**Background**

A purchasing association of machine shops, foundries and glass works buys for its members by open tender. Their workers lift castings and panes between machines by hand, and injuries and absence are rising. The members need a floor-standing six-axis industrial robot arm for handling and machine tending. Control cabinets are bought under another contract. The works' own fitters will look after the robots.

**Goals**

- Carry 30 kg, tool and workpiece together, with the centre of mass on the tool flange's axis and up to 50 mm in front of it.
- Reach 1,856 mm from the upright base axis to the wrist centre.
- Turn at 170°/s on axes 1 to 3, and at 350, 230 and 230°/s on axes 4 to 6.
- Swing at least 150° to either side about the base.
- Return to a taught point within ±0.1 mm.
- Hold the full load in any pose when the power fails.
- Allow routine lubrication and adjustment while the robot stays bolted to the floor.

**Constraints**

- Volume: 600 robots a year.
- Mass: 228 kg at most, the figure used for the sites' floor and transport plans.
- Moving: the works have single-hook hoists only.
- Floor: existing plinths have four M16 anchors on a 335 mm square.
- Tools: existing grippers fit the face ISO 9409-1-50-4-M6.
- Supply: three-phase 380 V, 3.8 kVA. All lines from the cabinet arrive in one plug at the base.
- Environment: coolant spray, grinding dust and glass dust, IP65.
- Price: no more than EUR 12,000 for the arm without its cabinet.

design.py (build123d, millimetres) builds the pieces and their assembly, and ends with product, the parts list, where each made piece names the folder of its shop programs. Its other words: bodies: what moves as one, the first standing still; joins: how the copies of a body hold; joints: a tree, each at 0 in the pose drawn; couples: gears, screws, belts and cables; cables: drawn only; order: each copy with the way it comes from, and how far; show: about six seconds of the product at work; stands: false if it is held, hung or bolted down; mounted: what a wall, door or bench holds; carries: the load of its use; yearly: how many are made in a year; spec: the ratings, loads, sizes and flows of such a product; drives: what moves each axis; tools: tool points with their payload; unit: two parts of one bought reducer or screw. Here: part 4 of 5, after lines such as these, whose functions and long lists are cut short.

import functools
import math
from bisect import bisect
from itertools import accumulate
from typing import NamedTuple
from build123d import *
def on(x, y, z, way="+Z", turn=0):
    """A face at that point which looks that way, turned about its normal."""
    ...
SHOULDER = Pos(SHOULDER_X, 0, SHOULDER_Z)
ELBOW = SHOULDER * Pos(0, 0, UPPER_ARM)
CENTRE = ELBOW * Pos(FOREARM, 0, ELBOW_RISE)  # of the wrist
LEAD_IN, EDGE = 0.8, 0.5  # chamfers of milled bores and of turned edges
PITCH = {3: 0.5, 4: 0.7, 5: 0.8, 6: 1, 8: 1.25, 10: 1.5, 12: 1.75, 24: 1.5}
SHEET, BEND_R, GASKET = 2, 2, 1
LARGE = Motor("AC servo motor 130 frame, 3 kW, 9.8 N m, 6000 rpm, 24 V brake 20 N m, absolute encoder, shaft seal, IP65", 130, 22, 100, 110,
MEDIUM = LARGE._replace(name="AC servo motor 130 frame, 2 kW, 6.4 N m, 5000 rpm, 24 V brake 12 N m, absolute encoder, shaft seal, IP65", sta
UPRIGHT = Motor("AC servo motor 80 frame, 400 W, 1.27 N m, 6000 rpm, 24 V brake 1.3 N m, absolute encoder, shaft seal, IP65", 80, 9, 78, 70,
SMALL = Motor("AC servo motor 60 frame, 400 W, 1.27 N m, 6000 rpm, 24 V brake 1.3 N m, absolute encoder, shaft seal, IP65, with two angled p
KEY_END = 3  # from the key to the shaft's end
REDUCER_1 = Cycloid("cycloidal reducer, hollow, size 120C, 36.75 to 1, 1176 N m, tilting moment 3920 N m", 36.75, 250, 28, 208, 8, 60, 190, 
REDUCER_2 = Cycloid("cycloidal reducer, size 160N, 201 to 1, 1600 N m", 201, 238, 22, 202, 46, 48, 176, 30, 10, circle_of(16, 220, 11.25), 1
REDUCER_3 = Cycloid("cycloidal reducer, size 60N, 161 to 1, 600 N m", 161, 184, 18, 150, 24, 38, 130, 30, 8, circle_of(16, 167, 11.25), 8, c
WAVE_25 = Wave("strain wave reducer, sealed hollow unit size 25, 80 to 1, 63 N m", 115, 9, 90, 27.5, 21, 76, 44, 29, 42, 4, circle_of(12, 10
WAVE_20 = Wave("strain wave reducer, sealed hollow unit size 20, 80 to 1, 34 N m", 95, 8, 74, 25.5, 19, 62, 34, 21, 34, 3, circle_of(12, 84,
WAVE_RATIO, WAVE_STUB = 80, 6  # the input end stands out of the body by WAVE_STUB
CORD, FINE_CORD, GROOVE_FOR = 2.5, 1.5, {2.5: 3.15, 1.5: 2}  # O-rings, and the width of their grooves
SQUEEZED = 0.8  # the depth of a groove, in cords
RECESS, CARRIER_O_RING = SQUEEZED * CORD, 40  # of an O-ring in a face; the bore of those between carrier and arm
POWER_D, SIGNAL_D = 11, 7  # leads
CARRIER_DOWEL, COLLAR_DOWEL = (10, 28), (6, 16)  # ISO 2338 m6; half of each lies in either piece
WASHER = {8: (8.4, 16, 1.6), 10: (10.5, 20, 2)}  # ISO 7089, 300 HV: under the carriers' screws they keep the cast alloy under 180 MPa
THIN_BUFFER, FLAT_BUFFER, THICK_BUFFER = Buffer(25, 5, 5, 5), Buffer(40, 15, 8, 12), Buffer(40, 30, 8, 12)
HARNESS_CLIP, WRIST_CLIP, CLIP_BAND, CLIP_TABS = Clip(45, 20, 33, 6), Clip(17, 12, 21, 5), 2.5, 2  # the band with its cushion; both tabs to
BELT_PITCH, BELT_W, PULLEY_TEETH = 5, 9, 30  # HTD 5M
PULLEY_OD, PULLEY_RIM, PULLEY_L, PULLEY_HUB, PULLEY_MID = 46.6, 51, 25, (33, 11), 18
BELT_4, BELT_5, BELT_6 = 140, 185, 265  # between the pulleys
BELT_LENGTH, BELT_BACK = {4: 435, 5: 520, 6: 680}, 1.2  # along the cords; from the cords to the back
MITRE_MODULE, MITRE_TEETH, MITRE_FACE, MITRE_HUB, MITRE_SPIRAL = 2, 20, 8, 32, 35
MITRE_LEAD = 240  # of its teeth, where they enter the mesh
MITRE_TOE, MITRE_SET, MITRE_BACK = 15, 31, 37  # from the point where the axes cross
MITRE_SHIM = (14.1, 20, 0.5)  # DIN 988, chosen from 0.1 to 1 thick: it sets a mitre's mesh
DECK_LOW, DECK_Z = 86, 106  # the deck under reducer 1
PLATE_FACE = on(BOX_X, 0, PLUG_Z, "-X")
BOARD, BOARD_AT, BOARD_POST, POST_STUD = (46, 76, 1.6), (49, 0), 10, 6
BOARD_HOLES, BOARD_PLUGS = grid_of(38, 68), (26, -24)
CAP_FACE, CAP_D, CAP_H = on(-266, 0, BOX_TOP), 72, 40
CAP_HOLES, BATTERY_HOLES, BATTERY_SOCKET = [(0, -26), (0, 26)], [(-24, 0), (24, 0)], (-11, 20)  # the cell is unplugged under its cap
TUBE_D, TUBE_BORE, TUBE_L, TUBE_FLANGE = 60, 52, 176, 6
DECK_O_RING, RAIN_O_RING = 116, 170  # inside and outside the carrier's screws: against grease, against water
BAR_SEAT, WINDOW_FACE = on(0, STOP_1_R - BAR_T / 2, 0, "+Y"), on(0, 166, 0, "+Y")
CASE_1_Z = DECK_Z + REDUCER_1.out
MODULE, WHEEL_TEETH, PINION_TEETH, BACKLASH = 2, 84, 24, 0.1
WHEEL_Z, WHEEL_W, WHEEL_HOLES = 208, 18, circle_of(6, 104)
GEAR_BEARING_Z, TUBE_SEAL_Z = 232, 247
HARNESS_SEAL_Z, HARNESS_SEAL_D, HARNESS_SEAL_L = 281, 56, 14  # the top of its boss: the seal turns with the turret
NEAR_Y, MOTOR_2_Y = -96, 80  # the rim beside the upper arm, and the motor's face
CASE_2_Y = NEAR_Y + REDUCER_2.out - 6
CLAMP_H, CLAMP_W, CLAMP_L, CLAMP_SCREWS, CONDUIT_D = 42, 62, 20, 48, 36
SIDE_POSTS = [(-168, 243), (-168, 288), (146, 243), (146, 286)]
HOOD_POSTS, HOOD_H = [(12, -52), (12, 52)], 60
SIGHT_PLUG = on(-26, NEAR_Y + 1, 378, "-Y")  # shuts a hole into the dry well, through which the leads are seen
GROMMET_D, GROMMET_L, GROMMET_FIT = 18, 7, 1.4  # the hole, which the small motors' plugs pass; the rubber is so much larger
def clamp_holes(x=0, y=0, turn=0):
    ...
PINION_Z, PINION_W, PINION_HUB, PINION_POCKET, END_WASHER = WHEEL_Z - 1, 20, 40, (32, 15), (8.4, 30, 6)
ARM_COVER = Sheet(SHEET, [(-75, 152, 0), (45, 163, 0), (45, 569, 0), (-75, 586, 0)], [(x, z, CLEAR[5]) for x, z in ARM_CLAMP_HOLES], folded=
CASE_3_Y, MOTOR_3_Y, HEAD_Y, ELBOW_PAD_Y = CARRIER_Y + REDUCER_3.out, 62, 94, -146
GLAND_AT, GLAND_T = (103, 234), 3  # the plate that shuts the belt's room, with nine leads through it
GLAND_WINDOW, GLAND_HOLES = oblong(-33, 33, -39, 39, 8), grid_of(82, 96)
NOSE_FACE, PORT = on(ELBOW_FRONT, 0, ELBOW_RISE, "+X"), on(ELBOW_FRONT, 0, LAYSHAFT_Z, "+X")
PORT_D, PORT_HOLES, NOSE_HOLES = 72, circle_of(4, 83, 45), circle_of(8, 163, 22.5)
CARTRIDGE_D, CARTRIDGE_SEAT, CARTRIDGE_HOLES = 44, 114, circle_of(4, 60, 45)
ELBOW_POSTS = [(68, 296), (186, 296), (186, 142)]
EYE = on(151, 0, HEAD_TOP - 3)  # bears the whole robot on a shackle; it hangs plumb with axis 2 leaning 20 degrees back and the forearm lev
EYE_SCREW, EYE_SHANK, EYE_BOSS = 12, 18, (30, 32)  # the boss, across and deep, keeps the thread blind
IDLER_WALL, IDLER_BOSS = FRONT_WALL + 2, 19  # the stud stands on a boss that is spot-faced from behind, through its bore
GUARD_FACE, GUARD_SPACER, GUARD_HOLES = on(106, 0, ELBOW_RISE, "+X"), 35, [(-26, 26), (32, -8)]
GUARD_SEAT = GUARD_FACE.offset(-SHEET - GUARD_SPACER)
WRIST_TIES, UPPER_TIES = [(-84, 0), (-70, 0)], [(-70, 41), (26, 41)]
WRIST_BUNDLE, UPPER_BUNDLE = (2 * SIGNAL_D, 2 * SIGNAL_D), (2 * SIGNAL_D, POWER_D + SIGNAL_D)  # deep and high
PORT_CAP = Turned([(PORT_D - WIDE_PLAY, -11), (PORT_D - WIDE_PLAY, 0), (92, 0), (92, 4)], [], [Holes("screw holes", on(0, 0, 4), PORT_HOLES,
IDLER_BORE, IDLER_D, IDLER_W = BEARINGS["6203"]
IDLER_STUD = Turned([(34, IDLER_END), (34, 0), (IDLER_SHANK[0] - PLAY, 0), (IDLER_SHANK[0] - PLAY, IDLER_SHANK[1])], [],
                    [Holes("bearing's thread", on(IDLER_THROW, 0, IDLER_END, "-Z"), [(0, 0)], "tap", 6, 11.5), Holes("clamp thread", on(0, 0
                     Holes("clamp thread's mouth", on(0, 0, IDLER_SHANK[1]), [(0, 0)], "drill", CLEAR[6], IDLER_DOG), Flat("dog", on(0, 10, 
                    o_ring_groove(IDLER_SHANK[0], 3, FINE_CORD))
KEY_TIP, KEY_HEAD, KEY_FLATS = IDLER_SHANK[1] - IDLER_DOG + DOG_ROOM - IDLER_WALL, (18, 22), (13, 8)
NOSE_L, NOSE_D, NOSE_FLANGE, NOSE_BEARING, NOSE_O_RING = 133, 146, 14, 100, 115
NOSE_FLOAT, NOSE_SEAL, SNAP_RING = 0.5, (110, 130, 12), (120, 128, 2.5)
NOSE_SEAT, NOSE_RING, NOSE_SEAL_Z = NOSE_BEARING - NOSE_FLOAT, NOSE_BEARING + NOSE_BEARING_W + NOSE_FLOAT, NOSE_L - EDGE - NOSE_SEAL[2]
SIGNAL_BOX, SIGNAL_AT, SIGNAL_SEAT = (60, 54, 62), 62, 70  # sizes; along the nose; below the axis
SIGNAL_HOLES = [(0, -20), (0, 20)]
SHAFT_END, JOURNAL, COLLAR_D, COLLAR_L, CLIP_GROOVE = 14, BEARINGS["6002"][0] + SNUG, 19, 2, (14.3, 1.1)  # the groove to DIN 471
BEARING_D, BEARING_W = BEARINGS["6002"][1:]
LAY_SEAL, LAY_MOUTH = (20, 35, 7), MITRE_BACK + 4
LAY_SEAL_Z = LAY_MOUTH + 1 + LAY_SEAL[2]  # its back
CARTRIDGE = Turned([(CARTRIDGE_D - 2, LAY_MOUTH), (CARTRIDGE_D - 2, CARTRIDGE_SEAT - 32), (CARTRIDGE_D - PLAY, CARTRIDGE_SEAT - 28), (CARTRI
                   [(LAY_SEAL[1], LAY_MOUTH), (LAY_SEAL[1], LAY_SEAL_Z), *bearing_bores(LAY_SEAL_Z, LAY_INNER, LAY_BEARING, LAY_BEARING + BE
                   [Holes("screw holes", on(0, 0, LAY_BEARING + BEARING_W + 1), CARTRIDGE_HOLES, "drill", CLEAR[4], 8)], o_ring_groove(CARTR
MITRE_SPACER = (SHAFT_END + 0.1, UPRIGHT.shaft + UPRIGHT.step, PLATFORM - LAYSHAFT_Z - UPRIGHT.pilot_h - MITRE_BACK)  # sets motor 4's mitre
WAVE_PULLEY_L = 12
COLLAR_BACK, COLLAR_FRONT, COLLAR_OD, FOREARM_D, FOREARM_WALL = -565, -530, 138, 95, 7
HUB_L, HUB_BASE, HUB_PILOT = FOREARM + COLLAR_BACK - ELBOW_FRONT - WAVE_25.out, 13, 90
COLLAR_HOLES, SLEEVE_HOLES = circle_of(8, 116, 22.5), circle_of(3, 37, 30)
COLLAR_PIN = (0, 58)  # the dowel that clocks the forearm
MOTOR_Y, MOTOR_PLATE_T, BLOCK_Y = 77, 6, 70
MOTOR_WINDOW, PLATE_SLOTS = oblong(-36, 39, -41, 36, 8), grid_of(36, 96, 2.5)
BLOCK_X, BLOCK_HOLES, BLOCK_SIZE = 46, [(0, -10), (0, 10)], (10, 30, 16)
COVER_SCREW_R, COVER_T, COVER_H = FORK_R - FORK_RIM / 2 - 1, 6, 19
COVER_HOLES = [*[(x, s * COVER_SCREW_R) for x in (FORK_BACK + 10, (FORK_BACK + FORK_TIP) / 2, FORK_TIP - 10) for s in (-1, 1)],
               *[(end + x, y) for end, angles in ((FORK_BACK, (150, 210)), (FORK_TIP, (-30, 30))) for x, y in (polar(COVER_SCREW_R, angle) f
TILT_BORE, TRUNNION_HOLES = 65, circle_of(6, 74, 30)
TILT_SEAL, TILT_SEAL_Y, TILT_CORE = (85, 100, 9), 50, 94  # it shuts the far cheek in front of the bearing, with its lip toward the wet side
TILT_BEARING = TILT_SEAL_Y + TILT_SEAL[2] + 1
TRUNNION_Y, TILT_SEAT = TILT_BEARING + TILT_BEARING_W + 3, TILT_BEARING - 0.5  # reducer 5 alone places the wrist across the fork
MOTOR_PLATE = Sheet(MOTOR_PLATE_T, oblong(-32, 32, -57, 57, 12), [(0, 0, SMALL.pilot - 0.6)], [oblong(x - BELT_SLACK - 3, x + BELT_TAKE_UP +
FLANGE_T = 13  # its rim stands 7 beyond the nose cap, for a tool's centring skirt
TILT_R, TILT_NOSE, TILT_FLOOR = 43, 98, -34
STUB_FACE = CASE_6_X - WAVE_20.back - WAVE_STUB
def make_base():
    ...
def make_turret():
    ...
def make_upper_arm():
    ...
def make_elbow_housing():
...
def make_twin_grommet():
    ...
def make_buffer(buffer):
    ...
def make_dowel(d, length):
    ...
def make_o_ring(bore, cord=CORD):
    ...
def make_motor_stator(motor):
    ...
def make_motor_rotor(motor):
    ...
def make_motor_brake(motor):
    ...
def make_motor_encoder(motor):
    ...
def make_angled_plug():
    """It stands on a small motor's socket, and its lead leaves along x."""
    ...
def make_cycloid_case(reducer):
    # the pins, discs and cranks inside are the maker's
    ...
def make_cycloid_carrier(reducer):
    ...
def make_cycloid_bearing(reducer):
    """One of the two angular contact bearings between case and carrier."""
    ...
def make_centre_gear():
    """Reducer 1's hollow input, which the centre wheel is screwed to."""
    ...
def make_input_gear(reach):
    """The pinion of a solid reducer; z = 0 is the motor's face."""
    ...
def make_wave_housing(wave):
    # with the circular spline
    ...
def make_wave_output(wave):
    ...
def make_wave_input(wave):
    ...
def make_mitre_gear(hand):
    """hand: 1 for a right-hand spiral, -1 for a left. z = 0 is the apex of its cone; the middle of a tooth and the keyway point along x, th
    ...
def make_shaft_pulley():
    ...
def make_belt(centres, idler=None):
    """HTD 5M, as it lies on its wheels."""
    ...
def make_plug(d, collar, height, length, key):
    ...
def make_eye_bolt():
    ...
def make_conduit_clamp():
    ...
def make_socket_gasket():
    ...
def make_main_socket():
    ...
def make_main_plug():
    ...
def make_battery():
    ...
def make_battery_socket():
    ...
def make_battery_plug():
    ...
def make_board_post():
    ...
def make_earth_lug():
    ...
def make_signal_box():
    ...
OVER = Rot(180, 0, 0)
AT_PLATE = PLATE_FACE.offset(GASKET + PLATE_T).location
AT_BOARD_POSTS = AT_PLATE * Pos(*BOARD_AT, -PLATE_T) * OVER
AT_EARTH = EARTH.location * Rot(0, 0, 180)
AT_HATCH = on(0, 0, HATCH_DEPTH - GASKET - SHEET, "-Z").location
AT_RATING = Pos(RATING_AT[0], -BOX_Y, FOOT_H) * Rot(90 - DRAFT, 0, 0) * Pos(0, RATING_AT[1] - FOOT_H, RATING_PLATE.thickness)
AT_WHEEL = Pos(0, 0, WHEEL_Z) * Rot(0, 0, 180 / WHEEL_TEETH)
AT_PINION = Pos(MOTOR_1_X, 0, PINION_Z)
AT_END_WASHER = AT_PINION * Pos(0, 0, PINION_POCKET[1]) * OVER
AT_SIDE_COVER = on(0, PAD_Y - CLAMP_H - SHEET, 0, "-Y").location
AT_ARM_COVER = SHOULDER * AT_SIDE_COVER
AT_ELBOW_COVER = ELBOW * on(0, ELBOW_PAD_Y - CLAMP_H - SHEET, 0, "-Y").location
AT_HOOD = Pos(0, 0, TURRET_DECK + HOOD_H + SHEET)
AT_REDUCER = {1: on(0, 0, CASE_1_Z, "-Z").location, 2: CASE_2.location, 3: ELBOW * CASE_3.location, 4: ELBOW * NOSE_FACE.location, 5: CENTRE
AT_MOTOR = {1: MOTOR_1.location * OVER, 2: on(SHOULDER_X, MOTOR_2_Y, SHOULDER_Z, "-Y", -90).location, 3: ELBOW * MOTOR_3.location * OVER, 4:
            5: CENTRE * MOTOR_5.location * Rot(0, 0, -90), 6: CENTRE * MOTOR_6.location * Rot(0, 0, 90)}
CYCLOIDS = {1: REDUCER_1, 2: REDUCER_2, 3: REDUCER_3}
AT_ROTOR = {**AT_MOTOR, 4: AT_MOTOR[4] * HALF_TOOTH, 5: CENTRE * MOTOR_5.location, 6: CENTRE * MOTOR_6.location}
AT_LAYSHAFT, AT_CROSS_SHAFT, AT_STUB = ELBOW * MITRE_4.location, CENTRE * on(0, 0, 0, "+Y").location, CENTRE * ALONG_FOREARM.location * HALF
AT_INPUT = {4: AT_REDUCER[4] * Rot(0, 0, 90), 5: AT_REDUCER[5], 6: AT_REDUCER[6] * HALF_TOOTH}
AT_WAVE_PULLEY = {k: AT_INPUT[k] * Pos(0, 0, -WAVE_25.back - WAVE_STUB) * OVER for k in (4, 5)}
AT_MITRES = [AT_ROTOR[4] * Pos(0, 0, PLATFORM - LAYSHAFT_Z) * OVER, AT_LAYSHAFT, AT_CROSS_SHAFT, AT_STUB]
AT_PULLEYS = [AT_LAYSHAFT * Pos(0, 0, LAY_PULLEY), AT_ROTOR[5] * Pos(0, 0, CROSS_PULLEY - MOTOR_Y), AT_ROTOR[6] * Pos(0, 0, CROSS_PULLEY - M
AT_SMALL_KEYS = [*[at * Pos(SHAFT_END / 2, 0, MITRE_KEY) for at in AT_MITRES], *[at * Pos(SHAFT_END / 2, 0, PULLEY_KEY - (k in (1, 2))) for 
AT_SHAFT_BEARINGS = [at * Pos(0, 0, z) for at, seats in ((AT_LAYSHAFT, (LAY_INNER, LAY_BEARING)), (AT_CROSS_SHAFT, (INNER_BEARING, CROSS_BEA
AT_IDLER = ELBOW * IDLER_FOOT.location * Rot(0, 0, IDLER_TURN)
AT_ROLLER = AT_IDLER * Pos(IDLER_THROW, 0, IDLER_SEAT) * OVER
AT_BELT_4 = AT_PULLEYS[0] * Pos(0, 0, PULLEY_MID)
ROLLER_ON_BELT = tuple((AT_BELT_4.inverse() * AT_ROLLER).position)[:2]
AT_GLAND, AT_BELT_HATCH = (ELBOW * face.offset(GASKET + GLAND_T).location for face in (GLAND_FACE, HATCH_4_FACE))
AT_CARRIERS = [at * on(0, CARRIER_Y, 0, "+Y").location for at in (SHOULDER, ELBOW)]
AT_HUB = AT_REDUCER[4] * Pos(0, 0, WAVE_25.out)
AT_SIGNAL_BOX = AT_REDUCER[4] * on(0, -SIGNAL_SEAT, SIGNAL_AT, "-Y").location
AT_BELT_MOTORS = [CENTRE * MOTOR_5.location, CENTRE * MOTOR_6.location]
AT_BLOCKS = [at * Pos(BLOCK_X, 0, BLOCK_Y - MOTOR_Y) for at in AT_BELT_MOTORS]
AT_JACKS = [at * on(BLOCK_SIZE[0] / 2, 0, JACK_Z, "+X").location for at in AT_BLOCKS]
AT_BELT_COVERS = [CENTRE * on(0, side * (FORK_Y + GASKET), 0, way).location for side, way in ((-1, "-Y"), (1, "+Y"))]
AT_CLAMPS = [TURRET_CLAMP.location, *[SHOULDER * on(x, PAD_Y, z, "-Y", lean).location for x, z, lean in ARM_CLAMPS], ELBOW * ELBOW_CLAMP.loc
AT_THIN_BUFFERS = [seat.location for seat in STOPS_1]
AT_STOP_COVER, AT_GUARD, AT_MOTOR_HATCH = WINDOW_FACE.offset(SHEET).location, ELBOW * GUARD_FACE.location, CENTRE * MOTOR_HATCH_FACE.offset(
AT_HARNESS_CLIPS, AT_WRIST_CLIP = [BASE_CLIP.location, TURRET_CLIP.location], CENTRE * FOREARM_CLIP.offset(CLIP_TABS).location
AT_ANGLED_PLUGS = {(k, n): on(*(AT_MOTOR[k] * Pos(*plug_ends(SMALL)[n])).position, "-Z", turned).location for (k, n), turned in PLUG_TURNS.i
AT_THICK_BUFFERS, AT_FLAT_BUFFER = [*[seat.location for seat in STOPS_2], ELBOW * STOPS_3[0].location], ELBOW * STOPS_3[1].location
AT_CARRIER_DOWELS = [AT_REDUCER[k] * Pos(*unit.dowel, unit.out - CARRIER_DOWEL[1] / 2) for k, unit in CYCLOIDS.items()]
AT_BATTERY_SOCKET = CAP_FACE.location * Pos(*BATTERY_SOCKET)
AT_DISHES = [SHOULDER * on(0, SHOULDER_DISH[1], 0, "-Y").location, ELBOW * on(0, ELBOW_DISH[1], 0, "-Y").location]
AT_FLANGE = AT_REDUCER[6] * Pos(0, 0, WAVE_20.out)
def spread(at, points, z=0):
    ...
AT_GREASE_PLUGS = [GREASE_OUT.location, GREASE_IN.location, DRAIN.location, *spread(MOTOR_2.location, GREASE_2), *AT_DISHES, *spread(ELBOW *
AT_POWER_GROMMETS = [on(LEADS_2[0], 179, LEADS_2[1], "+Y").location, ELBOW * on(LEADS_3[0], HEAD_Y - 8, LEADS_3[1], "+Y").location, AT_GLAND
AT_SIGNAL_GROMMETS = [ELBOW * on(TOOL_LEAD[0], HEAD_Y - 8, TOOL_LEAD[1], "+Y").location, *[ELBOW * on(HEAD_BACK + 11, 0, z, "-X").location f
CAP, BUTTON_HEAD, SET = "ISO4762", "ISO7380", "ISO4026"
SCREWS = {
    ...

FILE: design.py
    "Arm cover screw": (BUTTON_HEAD, 5, 55, "upper arm", spread(AT_ARM_COVER, [hole[:2] for hole in ARM_COVER.holes])),
    "Elbow cover screw": (BUTTON_HEAD, 5, 55, "elbow", spread(AT_ELBOW_COVER, ELBOW_POSTS)),
    "Clamp screw": (CAP, 5, 45, ["turret", "turret", "elbow", "elbow"], [place for at in AT_CLAMPS[::3] for place in spread(at, clamp_holes(), CLAMP_H - 6)]),
    "Mitre set screw": (SET, 5, 8, ["rotor 4", "layshaft", "cross shaft", "input 6"], [at * on(0, SHAFT_END / 2 + 8, MITRE_SET, "+Y").location for at in AT_MITRES]),
    "Pulley set screw": (SET, 5, 8, ["layshaft", "rotor 5", "rotor 6", "cross shaft"], [at * on(0, SHAFT_END / 2 + 8, PULLEY_HUB[1] / 2, "+Y").location for at in AT_PULLEYS]),
    "Cartridge screw": (CAP, 4, 16, "elbow", spread(AT_LAYSHAFT, CARTRIDGE_HOLES, CARTRIDGE.outside[-1][1])),
    "Idler screw": (CAP, 6, 45, "elbow", [AT_IDLER * Pos(0, 0, IDLER_WALL + KEY_HEAD[1])]),
    "Roller screw": (BUTTON_HEAD, 6, 12, "elbow", [AT_ROLLER * Pos(0, 0, IDLER_W + 2)]),
    "Gland screw": (CAP, 4, 12, "elbow", spread(AT_GLAND, GLAND_HOLES) + spread(AT_BELT_HATCH, GLAND_HOLES)),
    "Port screw": (BUTTON_HEAD, 4, 12, "elbow", spread(ELBOW * PORT.location, PORT_HOLES, 4)),
    "Pulley 4 screw": (CAP, 3, 16, "input 4", spread(AT_WAVE_PULLEY[4], WAVE_25.input_holes, WAVE_PULLEY_L)),
    "Pulley 5 screw": (CAP, 3, 16, "input 5", spread(AT_WAVE_PULLEY[5], WAVE_25.input_holes, WAVE_PULLEY_L)),
    "Nose screw": (CAP, 6, 25, "elbow", spread(AT_REDUCER[4], NOSE_HOLES, NOSE_FLANGE)),
    "Signal box screw": (CAP, 4, 60, "elbow", spread(AT_SIGNAL_BOX, SIGNAL_HOLES, SIGNAL_BOX[2] - 8)),
    "Hub screw": (CAP, 4, 20, "forearm", spread(AT_HUB, WAVE_25.out_holes, HUB_BASE)),
    "Sleeve screw": (CAP, 3, 10, "forearm", spread(AT_HUB, SLEEVE_HOLES, HUB_BASE + 4)),
    "Collar screw": (CAP, 6, 45, "forearm", spread(CENTRE * ALONG_FOREARM.location, COLLAR_HOLES, COLLAR_FRONT)),
    "Case 5 screw": (CAP, 4, 18, "forearm", spread(AT_REDUCER[5] * OVER, WAVE_25.case_holes)),
    "Tilt screw": (CAP, 4, 16, "wrist", spread(AT_CROSS_SHAFT, WAVE_25.out_holes, TILT_FLOOR)),
    "Trunnion screw": (CAP, 4, 45, "wrist", spread(AT_CROSS_SHAFT, TRUNNION_HOLES, TRUNNION_Y)),
    "Stub screw": (CAP, 3, 10, "input 6", spread(AT_STUB * OVER, WAVE_20.input_holes, 6 - STUB_FACE)),
    "Case 6 screw": (CAP, 3, 20, "wrist", spread(AT_REDUCER[6], WAVE_20.case_holes, WAVE_20.flange + 6)),
    "Flange screw": (CAP, 4, 16, "flange", spread(AT_FLANGE, WAVE_20.out_holes, FLANGE_T - 4.5)),
    "Motor plate screw": (CAP, 5, 16, "forearm", [place for at in AT_BELT_MOTORS for place in spread(at, PLATE_SLOTS, MOTOR_PLATE_T)]),
    "Block screw": (CAP, 4, 25, "forearm", [place for at in AT_BLOCKS for place in spread(at, BLOCK_HOLES, BLOCK_SIZE[2])]),
    "Jack screw": (CAP, 4, 25, "forearm", [at * Pos(0, 0, 25 + MOTOR_PLATE.corners[1][0] - BLOCK_X - BLOCK_SIZE[0] / 2) for at in AT_JACKS]),
    "Belt cover screw": (BUTTON_HEAD, 4, 14, "forearm", [place for at in AT_BELT_COVERS for place in spread(at, COVER_HOLES, COVER_T - 1)]),
}


def screws(name):
    standard, d, length, _, places = SCREWS[name]
    return copies(make_screw(standard, d, length), places)


def copies(piece, places):
    return [place * piece for place in places]


def under(face, bore, cord=CORD):
    """An O-ring in the step or groove below that face."""
    return face * Pos(0, 0, -SQUEEZED * cord / 2) * make_o_ring(bore, cord)


def round_spigot(at, piece, cord=CORD):
    """An O-ring in the groove of a turned piece."""
    d, width, z = piece.groove
    return at * Pos(0, 0, z + width / 2) * make_o_ring(d, cord)


def main_bearings(k):
    unit = CYCLOIDS[k]
    return copies(make_cycloid_bearing(unit), [AT_REDUCER[k] * Pos(0, 0, z) for z in (2 - unit.back, unit.out - 36.1)])


def output_seal(k):
    return AT_REDUCER[k] * Pos(0, 0, CYCLOIDS[k].out - 6) * OVER * make_lip_seal(CYCLOIDS[k].carrier, CYCLOIDS[k].carrier + 8, 7)


if __name__ == "__main__":
    assembly = Compound(children=[
        Pos() * make_base(),  # Base-1
        AT_HATCH * Pos(0, 0, -SHEET) * make_hatch_gasket(),  # Hatch gasket-1
        AT_HATCH * make_bottom_cover(),  # Bottom cover-1
        PLATE_FACE.offset(GASKET).location * make_connector_gasket(),  # Connector gasket-1
        AT_PLATE * make_connector_plate(),  # Connector plate-1
        AT_PLATE * make_socket_gasket(),  # Socket gasket-1
        AT_PLATE * make_main_socket(),  # Main socket-1
        AT_PLATE * make_main_plug(),  # Main plug-1
        AT_EARTH * make_earth_lug(),  # Earth lug-1
        *copies(make_board_post(), spread(AT_BOARD_POSTS, BOARD_HOLES)),  # Board post
        AT_BOARD_POSTS * Pos(0, 0, BOARD_POST) * make_battery_board(),  # Battery board-1
        CAP_FACE.location * make_battery(),  # Battery-1
        AT_BATTERY_SOCKET * make_battery_socket(),  # Battery socket-1
        AT_BATTERY_SOCKET * make_battery_plug(),  # Battery plug-1
        CAP_FACE.location * make_ring(CAP_D - 8, CAP_D, GASKET),  # Cap seal-1
        CAP_FACE.offset(GASKET).location * make_battery_cap(),  # Battery cap-1
        *copies(make_ring(4.5, 7, 1), spread(CAP_FACE.location, CAP_HOLES, GASKET + CAP_H)),  # Cap screw seal
        AT_RATING * make_rating_plate(),  # Rating plate-1
        Pos(0, 0, DECK_LOW) * make_cable_tube(),  # Cable tube-1
        under(Pos(0, 0, DECK_LOW) * OVER, TUBE_D),  # Tube O-ring-1
        under(Pos(0, 0, DECK_Z), DECK_O_RING),  # Deck O-ring-1
        under(Pos(0, 0, DECK_Z), RAIN_O_RING),  # Outer deck O-ring-1
        Pos(0, 0, HARNESS_SEAL_Z) * make_harness_seal(),  # Harness seal-1
        *copies(make_cable_clip(HARNESS_CLIP), AT_HARNESS_CLIPS),  # Harness clip
        BAR_SEAT.location * OVER * make_stop_bar(),  # Stop bar-1
        AT_STOP_COVER * make_stop_cover(),  # Stop cover-1
        *copies(make_buffer(THIN_BUFFER), AT_THIN_BUFFERS),  # Thin buffer
        *copies(make_buffer(THICK_BUFFER), AT_THICK_BUFFERS),  # Thick buffer
        AT_FLAT_BUFFER * make_buffer(FLAT_BUFFER),  # Flat buffer-1
        *copies(make_dowel(*CARRIER_DOWEL), AT_CARRIER_DOWELS),  # Carrier dowel
        *copies(make_plug(10, 15, 3, 8, 5), AT_GREASE_PLUGS),  # Grease plug
        Pos() * make_turret(),  # Turret-1
        AT_WHEEL * make_centre_wheel(),  # Centre wheel-1
        AT_REDUCER[1] * Rot(0, 0, -180 / WHEEL_TEETH) * make_centre_gear(),  # Reducer 1 input-1
        AT_PINION * make_pinion(),  # Pinion-1
        AT_END_WASHER * make_ring(*END_WASHER),  # Pinion washer-1
        Pos(0, 0, GEAR_BEARING_Z) * make_bearing("6816", "inner"),  # Wheel bearing inner ring-1
        Pos(0, 0, GEAR_BEARING_Z) * make_bearing("6816", "outer"),  # Wheel bearing outer ring-1
        Pos(0, 0, TUBE_SEAL_Z + 8) * OVER * make_lip_seal(TUBE_D, 80, 8),  # Tube seal-1
        SIGHT_PLUG.location * make_plug(24, 32, 4, 8, 12),  # Sight plug-1
        AT_SIDE_COVER * make_side_cover(),  # Side cover-1
        AT_HOOD * make_hood(),  # Hood-1
        *copies(make_ring(5.3, 10, HOOD_H), spread(AT_HOOD, HOOD_POSTS, -HOOD_H - SHEET)),  # Hood spacer
        *copies(make_ring(5.3, 10, CLAMP_H), spread(AT_SIDE_COVER, SIDE_POSTS, -CLAMP_H - SHEET) + spread(AT_ELBOW_COVER, ELBOW_POSTS, -CLAMP_H - SHEET)),  # Cover spacer
        *copies(make_conduit_clamp(), AT_CLAMPS),  # Conduit clamp
        *copies(make_twin_grommet(), AT_POWER_GROMMETS),  # Power grommet
        *copies(make_ring(SIGNAL_D, GROMMET_D + GROMMET_FIT, GROMMET_L), AT_SIGNAL_GROMMETS),  # Signal grommet
        AT_REDUCER[1] * make_cycloid_case(REDUCER_1),  # Reducer 1 case-1
        AT_REDUCER[1] * make_cycloid_carrier(REDUCER_1),  # Reducer 1 carrier-1
        *main_bearings(1),  # Reducer 1 main bearing
        output_seal(1),  # Reducer 1 seal-1
        AT_REDUCER[1] * Pos(0, 0, -4.3) * make_o_ring(REDUCER_1.body - 2 * RECESS),  # Reducer 1 O-ring-1
        AT_REDUCER[2] * make_cycloid_case(REDUCER_2),  # Reducer 2 case-1
        AT_REDUCER[2] * make_cycloid_carrier(REDUCER_2),  # Reducer 2 carrier-1
        *main_bearings(2),  # Reducer 2 main bearing
        output_seal(2),  # Reducer 2 seal-1
        AT_REDUCER[2] * Pos(0, 0, -4.3) * make_o_ring(REDUCER_2.body - 2 * RECESS),  # Reducer 2 O-ring-1
        AT_REDUCER[3] * make_cycloid_case(REDUCER_3),  # Reducer 3 case-1
        AT_REDUCER[3] * make_cycloid_carrier(REDUCER_3),  # Reducer 3 carrier-1
        *main_bearings(3),  # Reducer 3 main bearing
        output_seal(3),  # Reducer 3 seal-1
        AT_REDUCER[3] * Pos(0, 0, -4.3) * make_o_ring(REDUCER_3.body - 2 * RECESS),  # Reducer 3 O-ring-1
        AT_MOTOR[2] * make_input_gear(MOTOR_2_Y - CASE_2_Y),  # Reducer 2 input-1
        AT_MOTOR[3] * make_input_gear(MOTOR_3_Y - CASE_3_Y),  # Reducer 3 input-1
        AT_MOTOR[2] * make_motor_stator(LARGE),  # Large motor stator-1
        AT_ROTOR[2] * make_motor_rotor(LARGE),  # Large motor rotor-1
        AT_MOTOR[2] * make_motor_brake(LARGE),  # Large motor brake-1
        AT_MOTOR[2] * make_motor_encoder(LARGE),  # Large motor encoder-1
        *copies(make_motor_stator(MEDIUM), [AT_MOTOR[1], AT_MOTOR[3]]),  # Medium motor stator
        *copies(make_motor_rotor(MEDIUM), [AT_ROTOR[1], AT_ROTOR[3]]),  # Medium motor rotor
        *copies(make_motor_brake(MEDIUM), [AT_MOTOR[1], AT_MOTOR[3]]),  # Medium motor brake
        *copies(make_motor_encoder(MEDIUM), [AT_MOTOR[1], AT_MOTOR[3]]),  # Medium motor encoder
        AT_MOTOR[4] * make_motor_stator(UPRIGHT),  # Upright motor stator-1
        AT_ROTOR[4] * make_motor_rotor(UPRIGHT),  # Upright motor rotor-1
        AT_MOTOR[4] * make_motor_brake(UPRIGHT),  # Upright motor brake-1
        AT_MOTOR[4] * make_motor_encoder(UPRIGHT),  # Upright motor encoder-1
        *copies(make_motor_stator(SMALL), [AT_MOTOR[5], AT_MOTOR[6]]),  # Small motor stator
        *copies(make_motor_rotor(SMALL), [AT_ROTOR[5], AT_ROTOR[6]]),  # Small motor rotor
        *copies(make_motor_brake(SMALL), [AT_MOTOR[5], AT_MOTOR[6]]),  # Small motor brake
        *copies(make_motor_encoder(SMALL), [AT_MOTOR[5], AT_MOTOR[6]]),  # Small motor encoder
        *[under(AT_MOTOR[k], *LARGE.o_ring) for k in (1, 2, 3)],  # Motor O-ring
        under(AT_MOTOR[4], *UPRIGHT.o_ring),  # Motor 4 O-ring-1
        *copies(make_key(LARGE.key), [AT_MOTOR[k] * Pos(LARGE.shaft / 2, 0, LARGE.shaft_l - KEY_END - LARGE.key[2] / 2) for k in (1, 2, 3)]),  # Large key
        SHOULDER * make_upper_arm(),  # Upper arm-1
        *[under(at, CARRIER_O_RING) for at in AT_CARRIERS],  # Carrier O-ring
        *copies(make_ring(*WASHER[10]), spread(AT_DISHES[0], REDUCER_2.out_holes)),  # Carrier 2 washer
        *copies(make_ring(*WASHER[8]), spread(AT_DISHES[1], REDUCER_3.out_holes)),  # Carrier 3 washer
        AT_ARM_COVER * make_arm_cover(),  # Arm cover-1
        ELBOW * make_elbow_housing(),  # Elbow housing-1
        AT_ELBOW_COVER * make_elbow_cover(),  # Elbow cover-1
        ELBOW * EYE.location * Rot(0, 0, 45) * make_eye_bolt(),  # Eye bolt-1
        AT_LAYSHAFT * make_cartridge(),  # Cartridge-1
        round_spigot(AT_LAYSHAFT, CARTRIDGE),  # Cartridge O-ring-1
        AT_LAYSHAFT * Pos(0, 0, LAY_SEAL_Z) * OVER * make_lip_seal(*LAY_SEAL),  # Layshaft seal-1
        AT_LAYSHAFT * make_layshaft(),  # Layshaft-1
        AT_IDLER * make_idler_stud(),  # Idler stud-1
        round_spigot(AT_IDLER, IDLER_STUD, FINE_CORD),  # Idler O-ring-1
        AT_IDLER * Pos(0, 0, IDLER_WALL) * make_idler_key(),  # Idler key-1
        AT_ROLLER * make_bearing("6203", "inner"),  # Idler bearing inner ring-1
        AT_ROLLER * make_bearing("6203", "outer"),  # Idler bearing outer ring-1
        AT_ROLLER * Pos(0, 0, IDLER_W) * make_ring(6.6, 22, 2),  # Roller washer-1
        *copies(make_gland_gasket(), [at * Pos(0, 0, -GLAND_T) for at in (AT_GLAND, AT_BELT_HATCH)]),  # Gland gasket
        AT_GLAND * make_gland_plate(),  # Gland plate-1
        AT_BELT_HATCH * make_belt_hatch(),  # Belt hatch-1

        round_spigot(ELBOW * PORT.location, PORT_CAP),  # Port O-ring-1
        ELBOW * PORT.location * make_port_cap(),  # Port cap-1
        AT_GUARD * make_belt_guard(),  # Belt guard-1
        *copies(make_ring(5.3, 10, GUARD_SPACER), spread(ELBOW * GUARD_SEAT.location, GUARD_HOLES)),  # Guard spacer
        *copies(make_cable_tie(*WRIST_BUNDLE), spread(AT_GUARD, WRIST_TIES)),  # Wrist tie
        *copies(make_cable_tie(*UPPER_BUNDLE), spread(AT_GUARD, UPPER_TIES)),  # Upper tie
        *copies(make_mitre_gear(1), AT_MITRES[::2]),  # Mitre gear
        *copies(make_mitre_gear(-1), AT_MITRES[1::2]),  # Left mitre gear
        *copies(make_ring(*MITRE_SHIM), [at * Pos(0, 0, MITRE_BACK) for at in AT_MITRES[1:]]),  # Mitre shim
        AT_ROTOR[4] * Pos(0, 0, UPRIGHT.pilot_h) * make_ring(*MITRE_SPACER),  # Mitre spacer-1
        *copies(make_shaft_pulley(), AT_PULLEYS),  # Shaft pulley
        *copies(make_reducer_pulley(), AT_WAVE_PULLEY.values()),  # Reducer pulley
        *copies(make_key(SMALL.key), AT_SMALL_KEYS),  # Small key
        *copies(make_bearing("6002", "inner"), AT_SHAFT_BEARINGS),  # Shaft bearing inner ring
        *copies(make_bearing("6002", "outer"), AT_SHAFT_BEARINGS),  # Shaft bearing outer ring
        *copies(make_circlip(), [at * Pos(0, 0, BEARING_W + 0.05) for at in AT_SHAFT_BEARINGS[1::2]]),  # Circlip
        AT_BELT_4 * make_belt(BELT_4, ROLLER_ON_BELT),  # Belt 4-1
        AT_PULLEYS[1] * Pos(0, 0, PULLEY_MID) * make_belt(BELT_5),  # Belt 5-1
        AT_PULLEYS[2] * Pos(0, 0, PULLEY_MID) * make_belt(BELT_6),  # Belt 6-1
        *copies(make_wave_housing(WAVE_25), [AT_REDUCER[4], AT_REDUCER[5]]),  # Wave 25 housing
        *copies(make_wave_output(WAVE_25), [AT_REDUCER[4], AT_REDUCER[5]]),  # Wave 25 output
        *copies(make_wave_input(WAVE_25), [AT_INPUT[4], AT_INPUT[5]]),  # Wave 25 input
        AT_REDUCER[6] * make_wave_housing(WAVE_20),  # Wave 20 housing-1
        AT_REDUCER[6] * make_wave_output(WAVE_20),  # Wave 20 output-1
        AT_INPUT[6] * make_wave_input(WAVE_20),  # Wave 20 input-1
        AT_REDUCER[4] * make_nose(),  # Nose-1
        under(AT_REDUCER[4] * OVER, NOSE_O_RING),  # Nose O-ring-1
        AT_REDUCER[4] * Pos(0, 0, NOSE_BEARING) * make_bearing("6820", "inner"),  # Nose bearing inner ring-1
        AT_REDUCER[4] * Pos(0, 0, NOSE_BEARING) * make_bearing("6820", "outer"),  # Nose bearing outer ring-1
        AT_REDUCER[4] * Pos(0, 0, NOSE_L - EDGE) * OVER * make_lip_seal(*NOSE_SEAL),  # Nose seal-1
        AT_REDUCER[4] * Pos(0, 0, NOSE_RING + 0.1) * make_snap_ring(),  # Nose snap ring-1
        AT_SIGNAL_BOX * make_signal_box(),  # Signal box-1
        AT_HUB * make_forearm_hub(),  # Forearm hub-1
        AT_HUB * Pos(0, 0, HUB_BASE) * make_cable_sleeve(),  # Cable sleeve-1
        CENTRE * make_forearm(),  # Forearm-1
        AT_HUB * Pos(*COLLAR_PIN, HUB_L - COLLAR_DOWEL[1] / 2) * make_dowel(*COLLAR_DOWEL),  # Collar dowel-1
        under(AT_HUB * Pos(0, 0, HUB_L) * OVER, HUB_PILOT),  # Collar O-ring-1
        *copies(make_motor_plate(), [at * Pos(0, 0, MOTOR_PLATE_T) for at in AT_BELT_MOTORS]),  # Motor plate
        *copies(make_tension_block(), AT_BLOCKS),  # Tension block
        *copies(make_lock_nut(), AT_JACKS),  # Jack nut
        *copies(make_belt_gasket(), AT_BELT_COVERS),  # Belt gasket
        *copies(make_belt_cover(), AT_BELT_COVERS),  # Belt cover
        *copies(make_angled_plug(), AT_ANGLED_PLUGS.values()),  # Small motor plug
        AT_WRIST_CLIP * OVER * make_cable_clip(WRIST_CLIP),  # Wrist clip-1
        AT_MOTOR_HATCH * Pos(0, 0, -GLAND_T) * make_motor_hatch_gasket(),  # Motor hatch gasket-1
        AT_MOTOR_HATCH * make_motor_hatch(),  # Motor hatch-1
        AT_CROSS_SHAFT * Pos(0, 0, TILT_SEAL_Y + TILT_SEAL[2]) * OVER * make_lip_seal(*TILT_SEAL),  # Tilt seal-1
        AT_CROSS_SHAFT * make_trunnion(),  # Trunnion-1
        AT_CROSS_SHAFT * make_cross_shaft(),  # Cross shaft-1
        AT_CROSS_SHAFT * Pos(0, 0, TILT_BEARING) * make_bearing("6817", "inner"),  # Tilt bearing inner ring-1
        AT_CROSS_SHAFT * Pos(0, 0, TILT_BEARING) * make_bearing("6817", "outer"),  # Tilt bearing outer ring-1
        CENTRE * make_tilt_housing(),  # Tilt housing-1
        AT_STUB * make_mitre_stub(),  # Mitre stub-1
        AT_REDUCER[6] * Pos(0, 0, WAVE_20.flange) * make_nose_cap(),  # Nose cap-1
        AT_FLANGE * make_tool_flange(),  # Tool flange-1
        *screws("Bonding screw"),  # Bonding screw
        *screws("Carrier 1 screw"),  # Carrier 1 screw
        *screws("Tube screw"),  # Tube screw
        *screws("Hatch screw"),  # Hatch screw
        *screws("Plate screw"),  # Plate screw
        *screws("Socket screw"),  # Socket screw
        *screws("Earth screw"),  # Earth screw
        *screws("Board screw"),  # Board screw
        *screws("Battery screw"),  # Battery screw
        *screws("Cap screw"),  # Cap screw
        *screws("Wheel screw"),  # Wheel screw
        *screws("Pinion screw"),  # Pinion screw
        *screws("Stop bar screw"),  # Stop bar screw
        *screws("Stop cover screw"),  # Stop cover screw
        *screws("Harness clip screw"),  # Harness clip screw
        *screws("Guard screw"),  # Guard screw
        *screws("Wrist clip screw"),  # Wrist clip screw
        *screws("Motor hatch screw"),  # Motor hatch screw
        *screws("Case 1 screw"),  # Case 1 screw
        *screws("Case 2 screw"),  # Case 2 screw
        *screws("Case 3 screw"),  # Case 3 screw
        *screws("Case 4 screw"),  # Case 4 screw
        *screws("Motor 1 screw"),  # Motor 1 screw
        *screws("Motor 2 screw"),  # Motor 2 screw
        *screws("Motor 3 screw"),  # Motor 3 screw
        *screws("Motor 4 screw"),  # Motor 4 screw
        *screws("Motor 5 screw"),  # Motor 5 screw
        *screws("Motor 6 screw"),  # Motor 6 screw
        *screws("Input gear screw"),  # Input gear screw
        *screws("Carrier 2 screw"),  # Carrier 2 screw
        *screws("Carrier 3 screw"),  # Carrier 3 screw
        *screws("Side cover screw"),  # Side cover screw
        *screws("Hood screw"),  # Hood screw
        *screws("Lip screw"),  # Lip screw
        *screws("Arm cover screw"),  # Arm cover screw
        *screws("Elbow cover screw"),  # Elbow cover screw
        *screws("Clamp screw"),  # Clamp screw
        *screws("Mitre set screw"),  # Mitre set screw
        *screws("Pulley set screw"),  # Pulley set screw
        *screws("Cartridge screw"),  # Cartridge screw
        *screws("Idler screw"),  # Idler screw
        *screws("Roller screw"),  # Roller screw
        *screws("Gland screw"),  # Gland screw
        *screws("Port screw"),  # Port screw
        *screws("Pulley 4 screw"),  # Pulley 4 screw
        *screws("Pulley 5 screw"),  # Pulley 5 screw
        *screws("Nose screw"),  # Nose screw
        *screws("Signal box screw"),  # Signal box screw
        *screws("Hub screw"),  # Hub screw
        *screws("Sleeve screw"),  # Sleeve screw
        *screws("Collar screw"),  # Collar screw
        *screws("Case 5 screw"),  # Case 5 screw
        *screws("Tilt screw"),  # Tilt screw
        *screws("Trunnion screw"),  # Trunnion screw
        *screws("Stub screw"),  # Stub screw
        *screws("Case 6 screw"),  # Case 6 screw
        *screws("Flange screw"),  # Flange screw
        *screws("Motor plate screw"),  # Motor plate screw
        *screws("Block screw"),  # Block screw
        *screws("Jack screw"),  # Jack screw
        *screws("Belt cover screw"),  # Belt cover screw
    ])


# ---------------------------------------------------------------- The product

ORANGE, BLACK = "#f0702c paint", "#161416 paint"
# The foundry anneals the iron castings and brings the alloy ones to T6 before they are machined; the steps leave that out
IRON, ALLOY, STEEL, PLATE, ALUMINIUM = "ductile iron", "aluminium A356", "steel C45", "steel DC01", "aluminium 6061-T6"
MADE = {
    "Base": (IRON, BLACK), "Turret": (IRON, ORANGE), "Upper arm": (ALLOY, ORANGE), "Elbow housing": (ALLOY, ORANGE), "Forearm": (ALLOY, ORANGE), "Tilt housing": (ALLOY, ORANGE), "Belt cover": (ALLOY, "#232324 paint"),
    "Bottom cover": (PLATE, BLACK), "Connector plate": ("aluminium 5052-H32", BLACK), "Side cover": (PLATE, "#474d52 paint"), "Hood": (PLATE, BLACK), "Arm cover": (PLATE, "#242827 paint"), "Elbow cover": (PLATE, "#3a4649 paint"),
    "Connector gasket": ("rubber NBR", "black rubber"), "Hatch gasket": ("rubber NBR", "black rubber"), "Belt gasket": ("rubber NBR", "black rubber"), "Rating plate": ("aluminium 5052-H32", "aluminium"), "Motor plate": ("mild steel S235", "zinc steel"),
    "Battery cap": (ALUMINIUM, BLACK), "Port cap": (ALUMINIUM, ORANGE), "Nose": (ALUMINIUM, ORANGE), "Nose cap": (ALUMINIUM, ORANGE), "Cartridge": (ALUMINIUM, "aluminium"), "Reducer pulley": (ALUMINIUM, "aluminium"),
    "Cable tube": (STEEL, "blackened steel"), "Forearm hub": (STEEL, ORANGE), "Trunnion": ("aluminium 7075-T6", "aluminium"), "Layshaft": (STEEL, "blackened steel"), "Cross shaft": (STEEL, "blackened steel"), "Mitre stub": (STEEL, "blackened steel"),
    "Tool flange": (STEEL, "nickel steel"), "Tension block": (STEEL, "blackened steel"), "Centre wheel": ("alloy steel 42CrMo4", "steel"), "Pinion": ("alloy steel 42CrMo4", "steel"),
    "Cable sleeve": ("acetal (POM)", "white plastic"), "Battery board": ("FR4", "green plastic"),
    "Idler stud": (STEEL, "blackened steel"), "Gland plate": ("aluminium 5052-H32", "aluminium"), "Gland gasket": ("rubber NBR", "black rubber"),
    "Idler key": (STEEL, "blackened steel"), "Belt hatch": ("aluminium 5052-H32", ORANGE),
    "Stop bar": ("structural steel S355", "zinc steel"), "Stop cover": (PLATE, BLACK), "Belt guard": ("aluminium 5052-H32", "aluminium"), "Motor hatch": ("aluminium 5052-H32", ORANGE), "Motor hatch gasket": ("rubber NBR", "black rubber"),
}


def bought(name, material, finish, grams, threads=()):
    return {"bought": name, "material": material, "finish": finish, "grams": round(grams, 1), **({"threads": list(threads)} if threads else {})}


def thread(d, start, end, male=False):
    return {"male": male, "d": d, "pitch": PITCH[d], "from": list(start), "to": list(end)}


def tapped(d, points, start, end):
    return [thread(d, (x, y, start), (x, y, end)) for x, y in points]


def o_ring(bore, cord=CORD):
    return bought(f"O-ring {bore:g} x {cord:g}, NBR 70", "rubber NBR", "black rubber", max(bore * cord**2 / 330, 0.1))


def buffer_piece(buffer, grams):
    return bought(f"polyurethane buffer {buffer.d} x {buffer.height}, 90 Shore A, with a stud M{buffer.screw} x {buffer.stud}", "polyurethane and steel", "#4a1614 plastic", grams, [thread(buffer.screw, (0, 0, 0), (0, 0, -buffer.stud), True)])


def mitre_piece(hand):
    return bought(f"spiral mitre gear module 2, 20 teeth, 35 degrees, {hand} hand, hardened and ground, bore 14 with keyway", "alloy steel", "steel", 120, [thread(5, (0, SHAFT_END / 2, MITRE_SET), (0, MITRE_HUB / 2, MITRE_SET))])


def clip_piece(clip, grams):
    return bought(f"cushioned cable clip DIN 3016, {clip.d} x {clip.width}, for M{clip.screw}", "steel", "zinc steel", grams)


def motor_pieces(size, motor):
    end = tapped(8, [(0, 0)], motor.shaft_l, motor.shaft_l - 19) if motor.frame == LARGE.frame else ()
    return {f"{size} motor stator": bought(motor.name, "aluminium and electrical steel", BLACK, 0.6 * motor.grams), f"{size} motor rotor": bought(motor.name, "steel", "steel", 0.22 * motor.grams, end),
            f"{size} motor brake": bought(motor.name, "steel", BLACK, 0.15 * motor.grams), f"{size} motor encoder": bought(motor.name, "aluminium", "#2b2e38 paint", 0.03 * motor.grams)}


def cycloid_pieces(k, unit):
    name, (whole, bearing_grams, input_grams), seal_grams = f"Reducer {k}", unit.grams, 30
    rest = whole - 2 * bearing_grams - input_grams - seal_grams  # the pins count with the case, the discs and cranks with the carrier
    return {f"{name} case": bought(unit.name, "alloy steel", "grey steel", 0.31 * rest),
            f"{name} carrier": bought(unit.name, "alloy steel", "steel", 0.69 * rest, tapped(unit.out_screw, unit.out_holes, unit.out, unit.out - 21)),
            f"{name} main bearing": bought(unit.name, "bearing steel", "ground steel", bearing_grams), f"{name} seal": bought(unit.name, "rubber NBR", "black rubber", seal_grams),
            f"{name} input": bought(unit.name, "alloy steel", "steel", input_grams, tapped(6, WHEEL_HOLES, CASE_1_Z - WHEEL_Z, CASE_1_Z - WHEEL_Z + 13) if k == 1 else ()),
            f"{name} O-ring": o_ring(unit.body - 2 * RECESS)}


def wave_pieces(name, unit, finish):
    end = -unit.back - WAVE_STUB
    return {f"{name} housing": bought(unit.name, "alloy steel", finish, 0.7 * unit.grams), f"{name} output": bought(unit.name, "bearing steel", "steel", 0.23 * unit.grams, tapped(4, unit.out_holes, unit.out, unit.out - 10)),
            f"{name} input": bought(unit.name, "alloy steel", "steel", 0.07 * unit.grams, tapped(3, unit.input_holes, end, end + 5))}


def bearing_pieces(name, label, grams):
    return {f"{name} bearing {ring} ring": bought(label, "bearing steel", "ground steel", share * grams) for ring, share in (("inner", 0.35), ("outer", 0.65))}


PAINTED = ("Carrier 2 screw", "Carrier 3 screw", "Nose screw", "Port screw", "Collar screw", "Case 6 screw")  # with the robot, after assembly
CONNECTOR = "heavy-duty connector size 16B with lever, four modules: 9 contacts 690 V 40 A, 12 contacts 690 V 10 A, 36 contacts 50 V 4 A; IP65"
BATTERY_CONNECTOR = "round connector, 2 poles, keyed, 30 V 2 A: panel socket M10 and plug"
PIECES = {
    **{name: {"folder": name.lower().replace(" ", "_"), "material": material, "finish": finish} for name, (material, finish) in MADE.items()},
    **{name: {"bought": f"{standard} M{d}x{length}", "finish": ORANGE if name in PAINTED else "blackened steel"} for name, (standard, d, length, _, _) in SCREWS.items()},
    **motor_pieces("Large", LARGE), **motor_pieces("Medium", MEDIUM), **motor_pieces("Upright", UPRIGHT), **motor_pieces("Small", SMALL),
    **{name: piece for k, unit in CYCLOIDS.items() for name, piece in cycloid_pieces(k, unit).items()},
    **wave_pieces("Wave 25", WAVE_25, "grey steel"), **wave_pieces("Wave 20", WAVE_20, ORANGE),
    **bearing_pieces("Shaft", "BEARING 6002", 30), **bearing_pieces("Idler", "BEARING 6203", 65),  # both sealed, 2RS
    **bearing_pieces("Tilt", "ball bearing 6817-2RS, 85 x 110 x 13", 270),
    **bearing_pieces("Wheel", "ball bearing 6816, 80 x 100 x 10", 150), **bearing_pieces("Nose", "ball bearing 6820-2RS, 100 x 125 x 13", 310),
    **{f"Belt {k}": {**bought(f"timing belt HTD 5M, {BELT_W} wide, endless, {length} long", "rubber", "black rubber", length / 30), "flexible": True} for k, length in BELT_LENGTH.items()},
    "Shaft pulley": bought("timing pulley HTD 5M, 30 teeth, for a 9 mm belt, flanged, bore 14 with keyway", "aluminium", "aluminium", 95, [thread(5, (0, SHAFT_END / 2, PULLEY_HUB[1] / 2), (0, PULLEY_HUB[0] / 2, PULLEY_HUB[1] / 2))]),
    "Mitre gear": mitre_piece("right"), "Left mitre gear": mitre_piece("left"),
    "Large key": bought("round-ended shaft key 8 x 7 x 32", "steel", "steel", 13), "Small key": bought("round-ended shaft key 5 x 5 x 16", "steel", "steel", 3),
    "Circlip": {**bought("circlip DIN 471, 15 x 1", "spring steel", "blackened steel", 0.7), "flexible": True},
    "Tube seal": bought("shaft seal 60 x 80 x 8, NBR", "rubber NBR", "black rubber", 35), "Nose seal": bought("shaft seal {} x {} x {}, NBR".format(*NOSE_SEAL), "rubber NBR", "black rubber", 80),
    "Tilt seal": bought("shaft seal {} x {} x {}, NBR".format(*TILT_SEAL), "rubber NBR", "black rubber", 35),
    "Nose snap ring": {**bought("snap ring for a 125 mm bore, 2.5 thick", "spring steel", "blackened steel", 29), "flexible": True},
    "Pinion washer": bought("shaft end washer 8.4 x 30 x 6, hardened", "steel", "blackened steel", 31), "Mitre shim": bought("shim ring DIN 988, 14 x 20 x 0.5", "steel", "steel", 0.6),
    "Harness clip": clip_piece(HARNESS_CLIP, 42), "Wrist clip": clip_piece(WRIST_CLIP, 9), "Guard spacer": bought("spacer 10 x 5.3 x 35", "aluminium", "aluminium", 5),
    **{name: {**bought("cable tie 4.8 x 200, nylon, 220 N", "PA66", "black plastic", 0.6), "flexible": True} for name in ("Wrist tie", "Upper tie")},
    "Small motor plug": bought(SMALL.name, "plastic", "black plastic", 5),
    "Harness seal": bought("split sealing insert with a collar, for 13 cables in a 56 mm bore", "rubber NBR", "black rubber", 38), "Cap seal": bought("flat sealing ring 72 x 64 x 1", "rubber NBR", "black rubber", 1.1),
    "Layshaft seal": bought("shaft seal 20 x 35 x 7, FKM", "rubber FKM", "black rubber", 9), "Cap screw seal": bought("bonded seal M4, 4.5 x 7 x 1, nitrile", "steel and rubber NBR", "zinc steel", 0.2),
    "Motor O-ring": o_ring(*LARGE.o_ring), "Motor 4 O-ring": o_ring(*UPRIGHT.o_ring), "Deck O-ring": o_ring(DECK_O_RING), "Outer deck O-ring": o_ring(RAIN_O_RING), "Tube O-ring": o_ring(TUBE_D), "Carrier O-ring": o_ring(CARRIER_O_RING),
    "Cartridge O-ring": o_ring(CARTRIDGE.groove[0]), "Port O-ring": o_ring(PORT_CAP.groove[0]), "Idler O-ring": o_ring(IDLER_STUD.groove[0], FINE_CORD), "Nose O-ring": o_ring(NOSE_O_RING), "Collar O-ring": o_ring(HUB_PILOT),
    "Mitre spacer": bought("ground spacer ring 14 x 20 x 5", "steel", "ground steel", 6), "Roller washer": bought("large washer DIN 440, 6.6 x 22 x 2", "steel", "zinc steel", 5.4),
    "Grease plug": bought("screw plug M10 with collar and seal", "steel", "blackened steel", 7, [thread(10, (0, 0, 0), (0, 0, -8), True)]),
    "Sight plug": bought("screw plug M24x1.5 with collar and seal", "steel", "zinc steel", 45, [thread(24, (0, 0, 0), (0, 0, -8), True)]),
    "Eye bolt": bought("collar eye bolt BS 4278 M12 x 18, 400 kg along the shank", "forged steel", "zinc steel", 70, [thread(EYE_SCREW, (0, 0, 0), (0, 0, -EYE_SHANK), True)]),
    "Thin buffer": buffer_piece(THIN_BUFFER, 11), "Flat buffer": buffer_piece(FLAT_BUFFER, 42), "Thick buffer": buffer_piece(THICK_BUFFER, 64),
    "Carrier 2 washer": {"bought": "ISO7089 M10", "finish": ORANGE}, "Carrier 3 washer": {"bought": "ISO7089 M8", "finish": ORANGE},
    "Carrier dowel": {"bought": "ISO2338 {}x{}".format(*CARRIER_DOWEL)}, "Collar dowel": {"bought": "ISO2338 {}x{}".format(*COLLAR_DOWEL)},
    "Conduit clamp": bought("two-part conduit clamp, size 36", "aluminium", "aluminium", 75),
    "Cover spacer": bought("spacer 10 x 5.3 x 42", "aluminium", "aluminium", 6), "Hood spacer": bought("spacer 10 x 5.3 x 60", "aluminium", "aluminium", 9),
    "Power grommet": bought("split sealing grommet for an 11 and a 7 mm cable in a 32 mm hole", "rubber NBR", "black rubber", 6.5), "Signal grommet": bought("split sealing grommet for a 7 mm cable in an 18 mm hole", "rubber NBR", "black rubber", 2),
    "Socket gasket": bought("flange gasket for a size 16B bulkhead housing", "rubber NBR", "black rubber", 2.4), "Main socket": bought(CONNECTOR, "aluminium", "#9a9a98 paint", 340), "Main plug": bought(CONNECTOR, "aluminium", "#9a9a98 paint", 430),
    "Battery": bought("encoder back-up battery, lithium 3.6 V 2.1 Ah, size 2/3 A, in a holder with a lead", "plastic", "#35508c plastic", 36),
    "Battery socket": bought(BATTERY_CONNECTOR, "brass", "nickel", 8, [thread(10, (0, 0, 0), (0, 0, -7), True)]), "Battery plug": bought(BATTERY_CONNECTOR, "plastic", "black plastic", 2),
    "Board post": bought("male-female hexagon standoff M3 x 10 + 6, 5.5 across flats", "brass", "brass", 2, [thread(3, (0, 0, 0), (0, 0, -POST_STUD), True), thread(3, (0, 0, BOARD_POST), (0, 0, BOARD_POST - 6))]),
    "Earth lug": bought("ring terminal M5, 2.5 mm2", "copper", "tin", 1.5),
    "Signal box": bought("tool signal box with two M12 sockets, 24 V 2 A, IP67", "plastic", "#343a46 plastic", 190),
    "Jack nut": {"bought": "ISO4032 M4"},
}


def each(name, *numbers):
    return [f"{name}-{k}" for k in numbers or range(1, len(SCREWS[name][4]) + 1)]


def one(*names):
    return [f"{name}-1" for name in names]


MOTOR_COPIES = {1: ("Medium", 1), 2: ("Large", 1), 3: ("Medium", 2), 4: ("Upright", 1), 5: ("Small", 1), 6: ("Small", 2)}


def motor_part(k, *parts):
    size, number = MOTOR_COPIES[k]
    return [f"{size} motor {part}-{number}" for part in parts]


def motor_case(k):
    return motor_part(k, "stator", "brake", "encoder")


def cycloid_case(k):
    return [*one(f"Reducer {k} case", f"Reducer {k} seal"), *each(f"Reducer {k} main bearing", 1, 2)]


def bearing(name, number=1):
    return [f"{name} bearing {ring} ring-{number}" for ring in ("inner", "outer")]


def washers(k):
    return each(f"Carrier {k} washer", *range(1, len(CYCLOIDS[k].out_holes) + 1))


MITRES = [f"{name}-{k}" for k in (1, 2) for name in ("Mitre gear", "Left mitre gear")]  # on motor 4, the layshaft, the cross shaft and the stub
BODIES = {
    "base": one("Base"),
    "turret": [*one("Turret", "Reducer 1 O-ring", "Reducer 2 O-ring", "Wheel bearing outer ring", "Tube seal", "Sight plug", "Side cover", "Hood", "Conduit clamp", "Power grommet", "Harness seal"), "Harness clip-2", *cycloid_case(1), *cycloid_case(2),
               *motor_case(1), *motor_case(2), *each("Motor O-ring", 1, 2), *each("Hood spacer", 1, 2), *each("Cover spacer", 1, 2, 3, 4), *each("Grease plug", 2, 3, 4, 5), *each("Thin buffer", 1, 2), *each("Thick buffer", 1, 2)],
    "centre gear": one("Centre wheel", "Reducer 1 input", "Wheel bearing inner ring"),
    "rotor 1": [*motor_part(1, "rotor"), *one("Pinion", "Pinion washer", "Large key")],
    "rotor 2": [*motor_part(2, "rotor"), "Reducer 2 input-1", "Large key-2"],
    "upper arm": [*one("Upper arm", "Arm cover", "Reducer 2 carrier", "Reducer 3 carrier"), *each("Conduit clamp", 2, 3), *each("Grease plug", 6, 7), *each("Carrier O-ring", 1, 2),
                  *each("Carrier dowel", 2, 3), *washers(2), *washers(3)],
    "elbow": [*one("Elbow housing", "Elbow cover", "Eye bolt", "Cartridge", "Port cap", "Belt 4", "Wave 25 housing", "Nose", "Nose bearing outer ring", "Nose seal", "Signal box", "Reducer 3 O-ring"), *cycloid_case(3), *motor_case(3), *motor_case(4),
              *each("Shaft bearing outer ring", 1, 2), *each("Cover spacer", 5, 6, 7), *each("Grease plug", 8, 9, 10, 11), "Thick buffer-3", *each("Gland gasket", 1, 2), *each("Signal grommet", *range(1, 11)), *each("Power grommet", 2, 3), "Conduit clamp-4", "Motor O-ring-3",
              *one("Motor 4 O-ring", "Cartridge O-ring", "Layshaft seal", "Port O-ring", "Nose O-ring", "Gland plate", "Belt hatch", "Flat buffer", "Idler stud", "Idler O-ring", "Idler key", "Roller washer", "Idler bearing inner ring"),
              *one("Nose snap ring", "Belt guard"), *[copy for name in ("Guard spacer", "Wrist tie", "Upper tie") for copy in each(name, 1, 2)]],
    "idler": one("Idler bearing outer ring"),
    "rotor 3": [*motor_part(3, "rotor"), "Reducer 3 input-1", "Large key-3"],
    "rotor 4": [*motor_part(4, "rotor"), *one("Mitre gear", "Mitre spacer", "Small key")],
    "layshaft": [*one("Layshaft", "Shaft pulley", "Circlip", "Mitre shim"), MITRES[1], *each("Small key", 2, 5), *each("Shaft bearing inner ring", 1, 2)],
    "input 4": one("Wave 25 input", "Reducer pulley"),
    "forearm": [*one("Forearm", "Forearm hub", "Collar O-ring", "Collar dowel", "Cable sleeve", "Wave 25 output", "Nose bearing inner ring", "Tilt bearing outer ring", "Belt 5", "Belt 6"), "Wave 25 housing-2", *motor_case(5), *motor_case(6),
                *[copy for name in ("Motor plate", "Tension block", "Jack nut", "Belt gasket", "Belt cover") for copy in each(name, 1, 2)],
                *one("Tilt seal", "Wrist clip", "Motor hatch", "Motor hatch gasket"), *each("Small motor plug", 1, 2, 3, 4)],
    "rotor 5": [*motor_part(5, "rotor"), "Shaft pulley-2", "Small key-6"],
    "input 5": ["Wave 25 input-2", "Reducer pulley-2"],
    "rotor 6": [*motor_part(6, "rotor"), "Shaft pulley-3", "Small key-7"],
    "wrist": [*one("Tilt housing", "Trunnion", "Tilt bearing inner ring", "Wave 20 housing", "Nose cap"), "Wave 25 output-2", *each("Shaft bearing outer ring", 3, 4)],
    "cross shaft": ["Cross shaft-1", "Shaft pulley-4", "Circlip-2", MITRES[2], "Mitre shim-2", *each("Small key", 3, 8), *each("Shaft bearing inner ring", 3, 4)],
    "input 6": [*one("Wave 20 input", "Mitre stub"), MITRES[3], "Mitre shim-3", "Small key-4"],
    "flange": one("Tool flange", "Wave 20 output"),
}
for screw_name, (*_, owners, seats) in SCREWS.items():
    for screw_copy, owner in zip(each(screw_name), [owners] * len(seats) if isinstance(owners, str) else owners):
        BODIES[owner].append(screw_copy)


def xyz(vector):
    return [round(v, 4) for v in vector]


def up(at):
    return xyz(Plane(at).z_dir)


def hinge(name, parent, child, at, travel=None):
    return {"name": name, "type": "hinge", "on": parent, "moves": child, "at": xyz(at.position), "axis": up(at), **({"range": travel} if travel else {})}


def put(names, at, travel):
    """A step of the assembly: the copies come along the z axis of that place, from behind it if the travel is negative."""
    return {"put": [names] if isinstance(names, str) else names, "from": [math.copysign(1, travel) * v for v in up(at)], "travel": abs(travel)}


def drive(name, *numbers):
    """Screws go in along their own axes."""
    return put(each(name, *numbers), SCREWS[name][4][numbers[0] - 1 if numbers else 0], SCREWS[name][2] + 6)


def group(name, first, *steps):
    return {"group": name, "steps": [{"put": [first] if isinstance(first, str) else first}, *steps]}


def keyed(key, at):
    return put(key, at * Rot(0, 90, 0), 20)


def large_motor(k, *steps):
    return group(f"motor {k}", motor_case(k) + motor_part(k, "rotor"), keyed(f"Large key-{k}", AT_MOTOR[k]), put(f"Motor O-ring-{k}", AT_MOTOR[k], 60), *steps)


def input_gear(k):
    """It comes loose with its reducer, and goes in and out on the motor's shaft."""
    return [put(f"Reducer {k} input-1", AT_MOTOR[k], 60), drive("Input gear screw", k - 1)]


def cycloid(k, *steps):
    return group(f"reducer {k}", cycloid_case(k) + one(f"Reducer {k} carrier") + one("Reducer 1 input") * (k == 1), put(f"Reducer {k} O-ring-1", AT_REDUCER[k], -160), put(f"Carrier dowel-{k}", AT_REDUCER[k], 20), *steps)


def mitre(n):
    """A mitre gear goes onto its keyed shaft, against its spacer or shim."""
    return [put(f"Mitre shim-{n - 1}" if n > 1 else "Mitre spacer-1", AT_MITRES[n - 1], -35), keyed(f"Small key-{n}", AT_MITRES[n - 1]), put(MITRES[n - 1], AT_MITRES[n - 1], -35), drive("Mitre set screw", n)]


def into_mesh(name, at, hand, travel):
    """A spiral mitre turns as its teeth go into its mate's, over the last 5 of its way."""
    return {"put": [name], "path": [[run * v for v in up(at)] for run in (5, travel)], "lead": hand * MITRE_LEAD, "at": xyz(at.position)}


def pulley(n):
    return [keyed(f"Small key-{n + 4}", AT_PULLEYS[n - 1]), put(f"Shaft pulley-{n}", AT_PULLEYS[n - 1], 40), drive("Pulley set screw", n)]


def shaft_unit(name, housing, shaft, n, at, first, *last):
    """A shaft in its two bearings, with a mitre gear at one end and a pulley at the other. Each bearing is pressed on by its inner ring, and slides in the housing."""
    return [group(f"{name} shaft", shaft, put(bearing("Shaft", 2 * n - 1), at, 120)),
            group(name, housing, first, put(f"@{name} shaft", at, -160), put(bearing("Shaft", 2 * n), at, 60), put(f"Circlip-{n}", at, 50), *last, *mitre(n + 1), *pulley(3 * n - 2))]


def wave_25(k):
    return group(f"reducer {k}", [f"Wave 25 {part}-{k - 3}" for part in ("housing", "output", "input")], put(f"Reducer pulley-{k - 3}", AT_WAVE_PULLEY[k], 30), drive(f"Pulley {k} screw"))
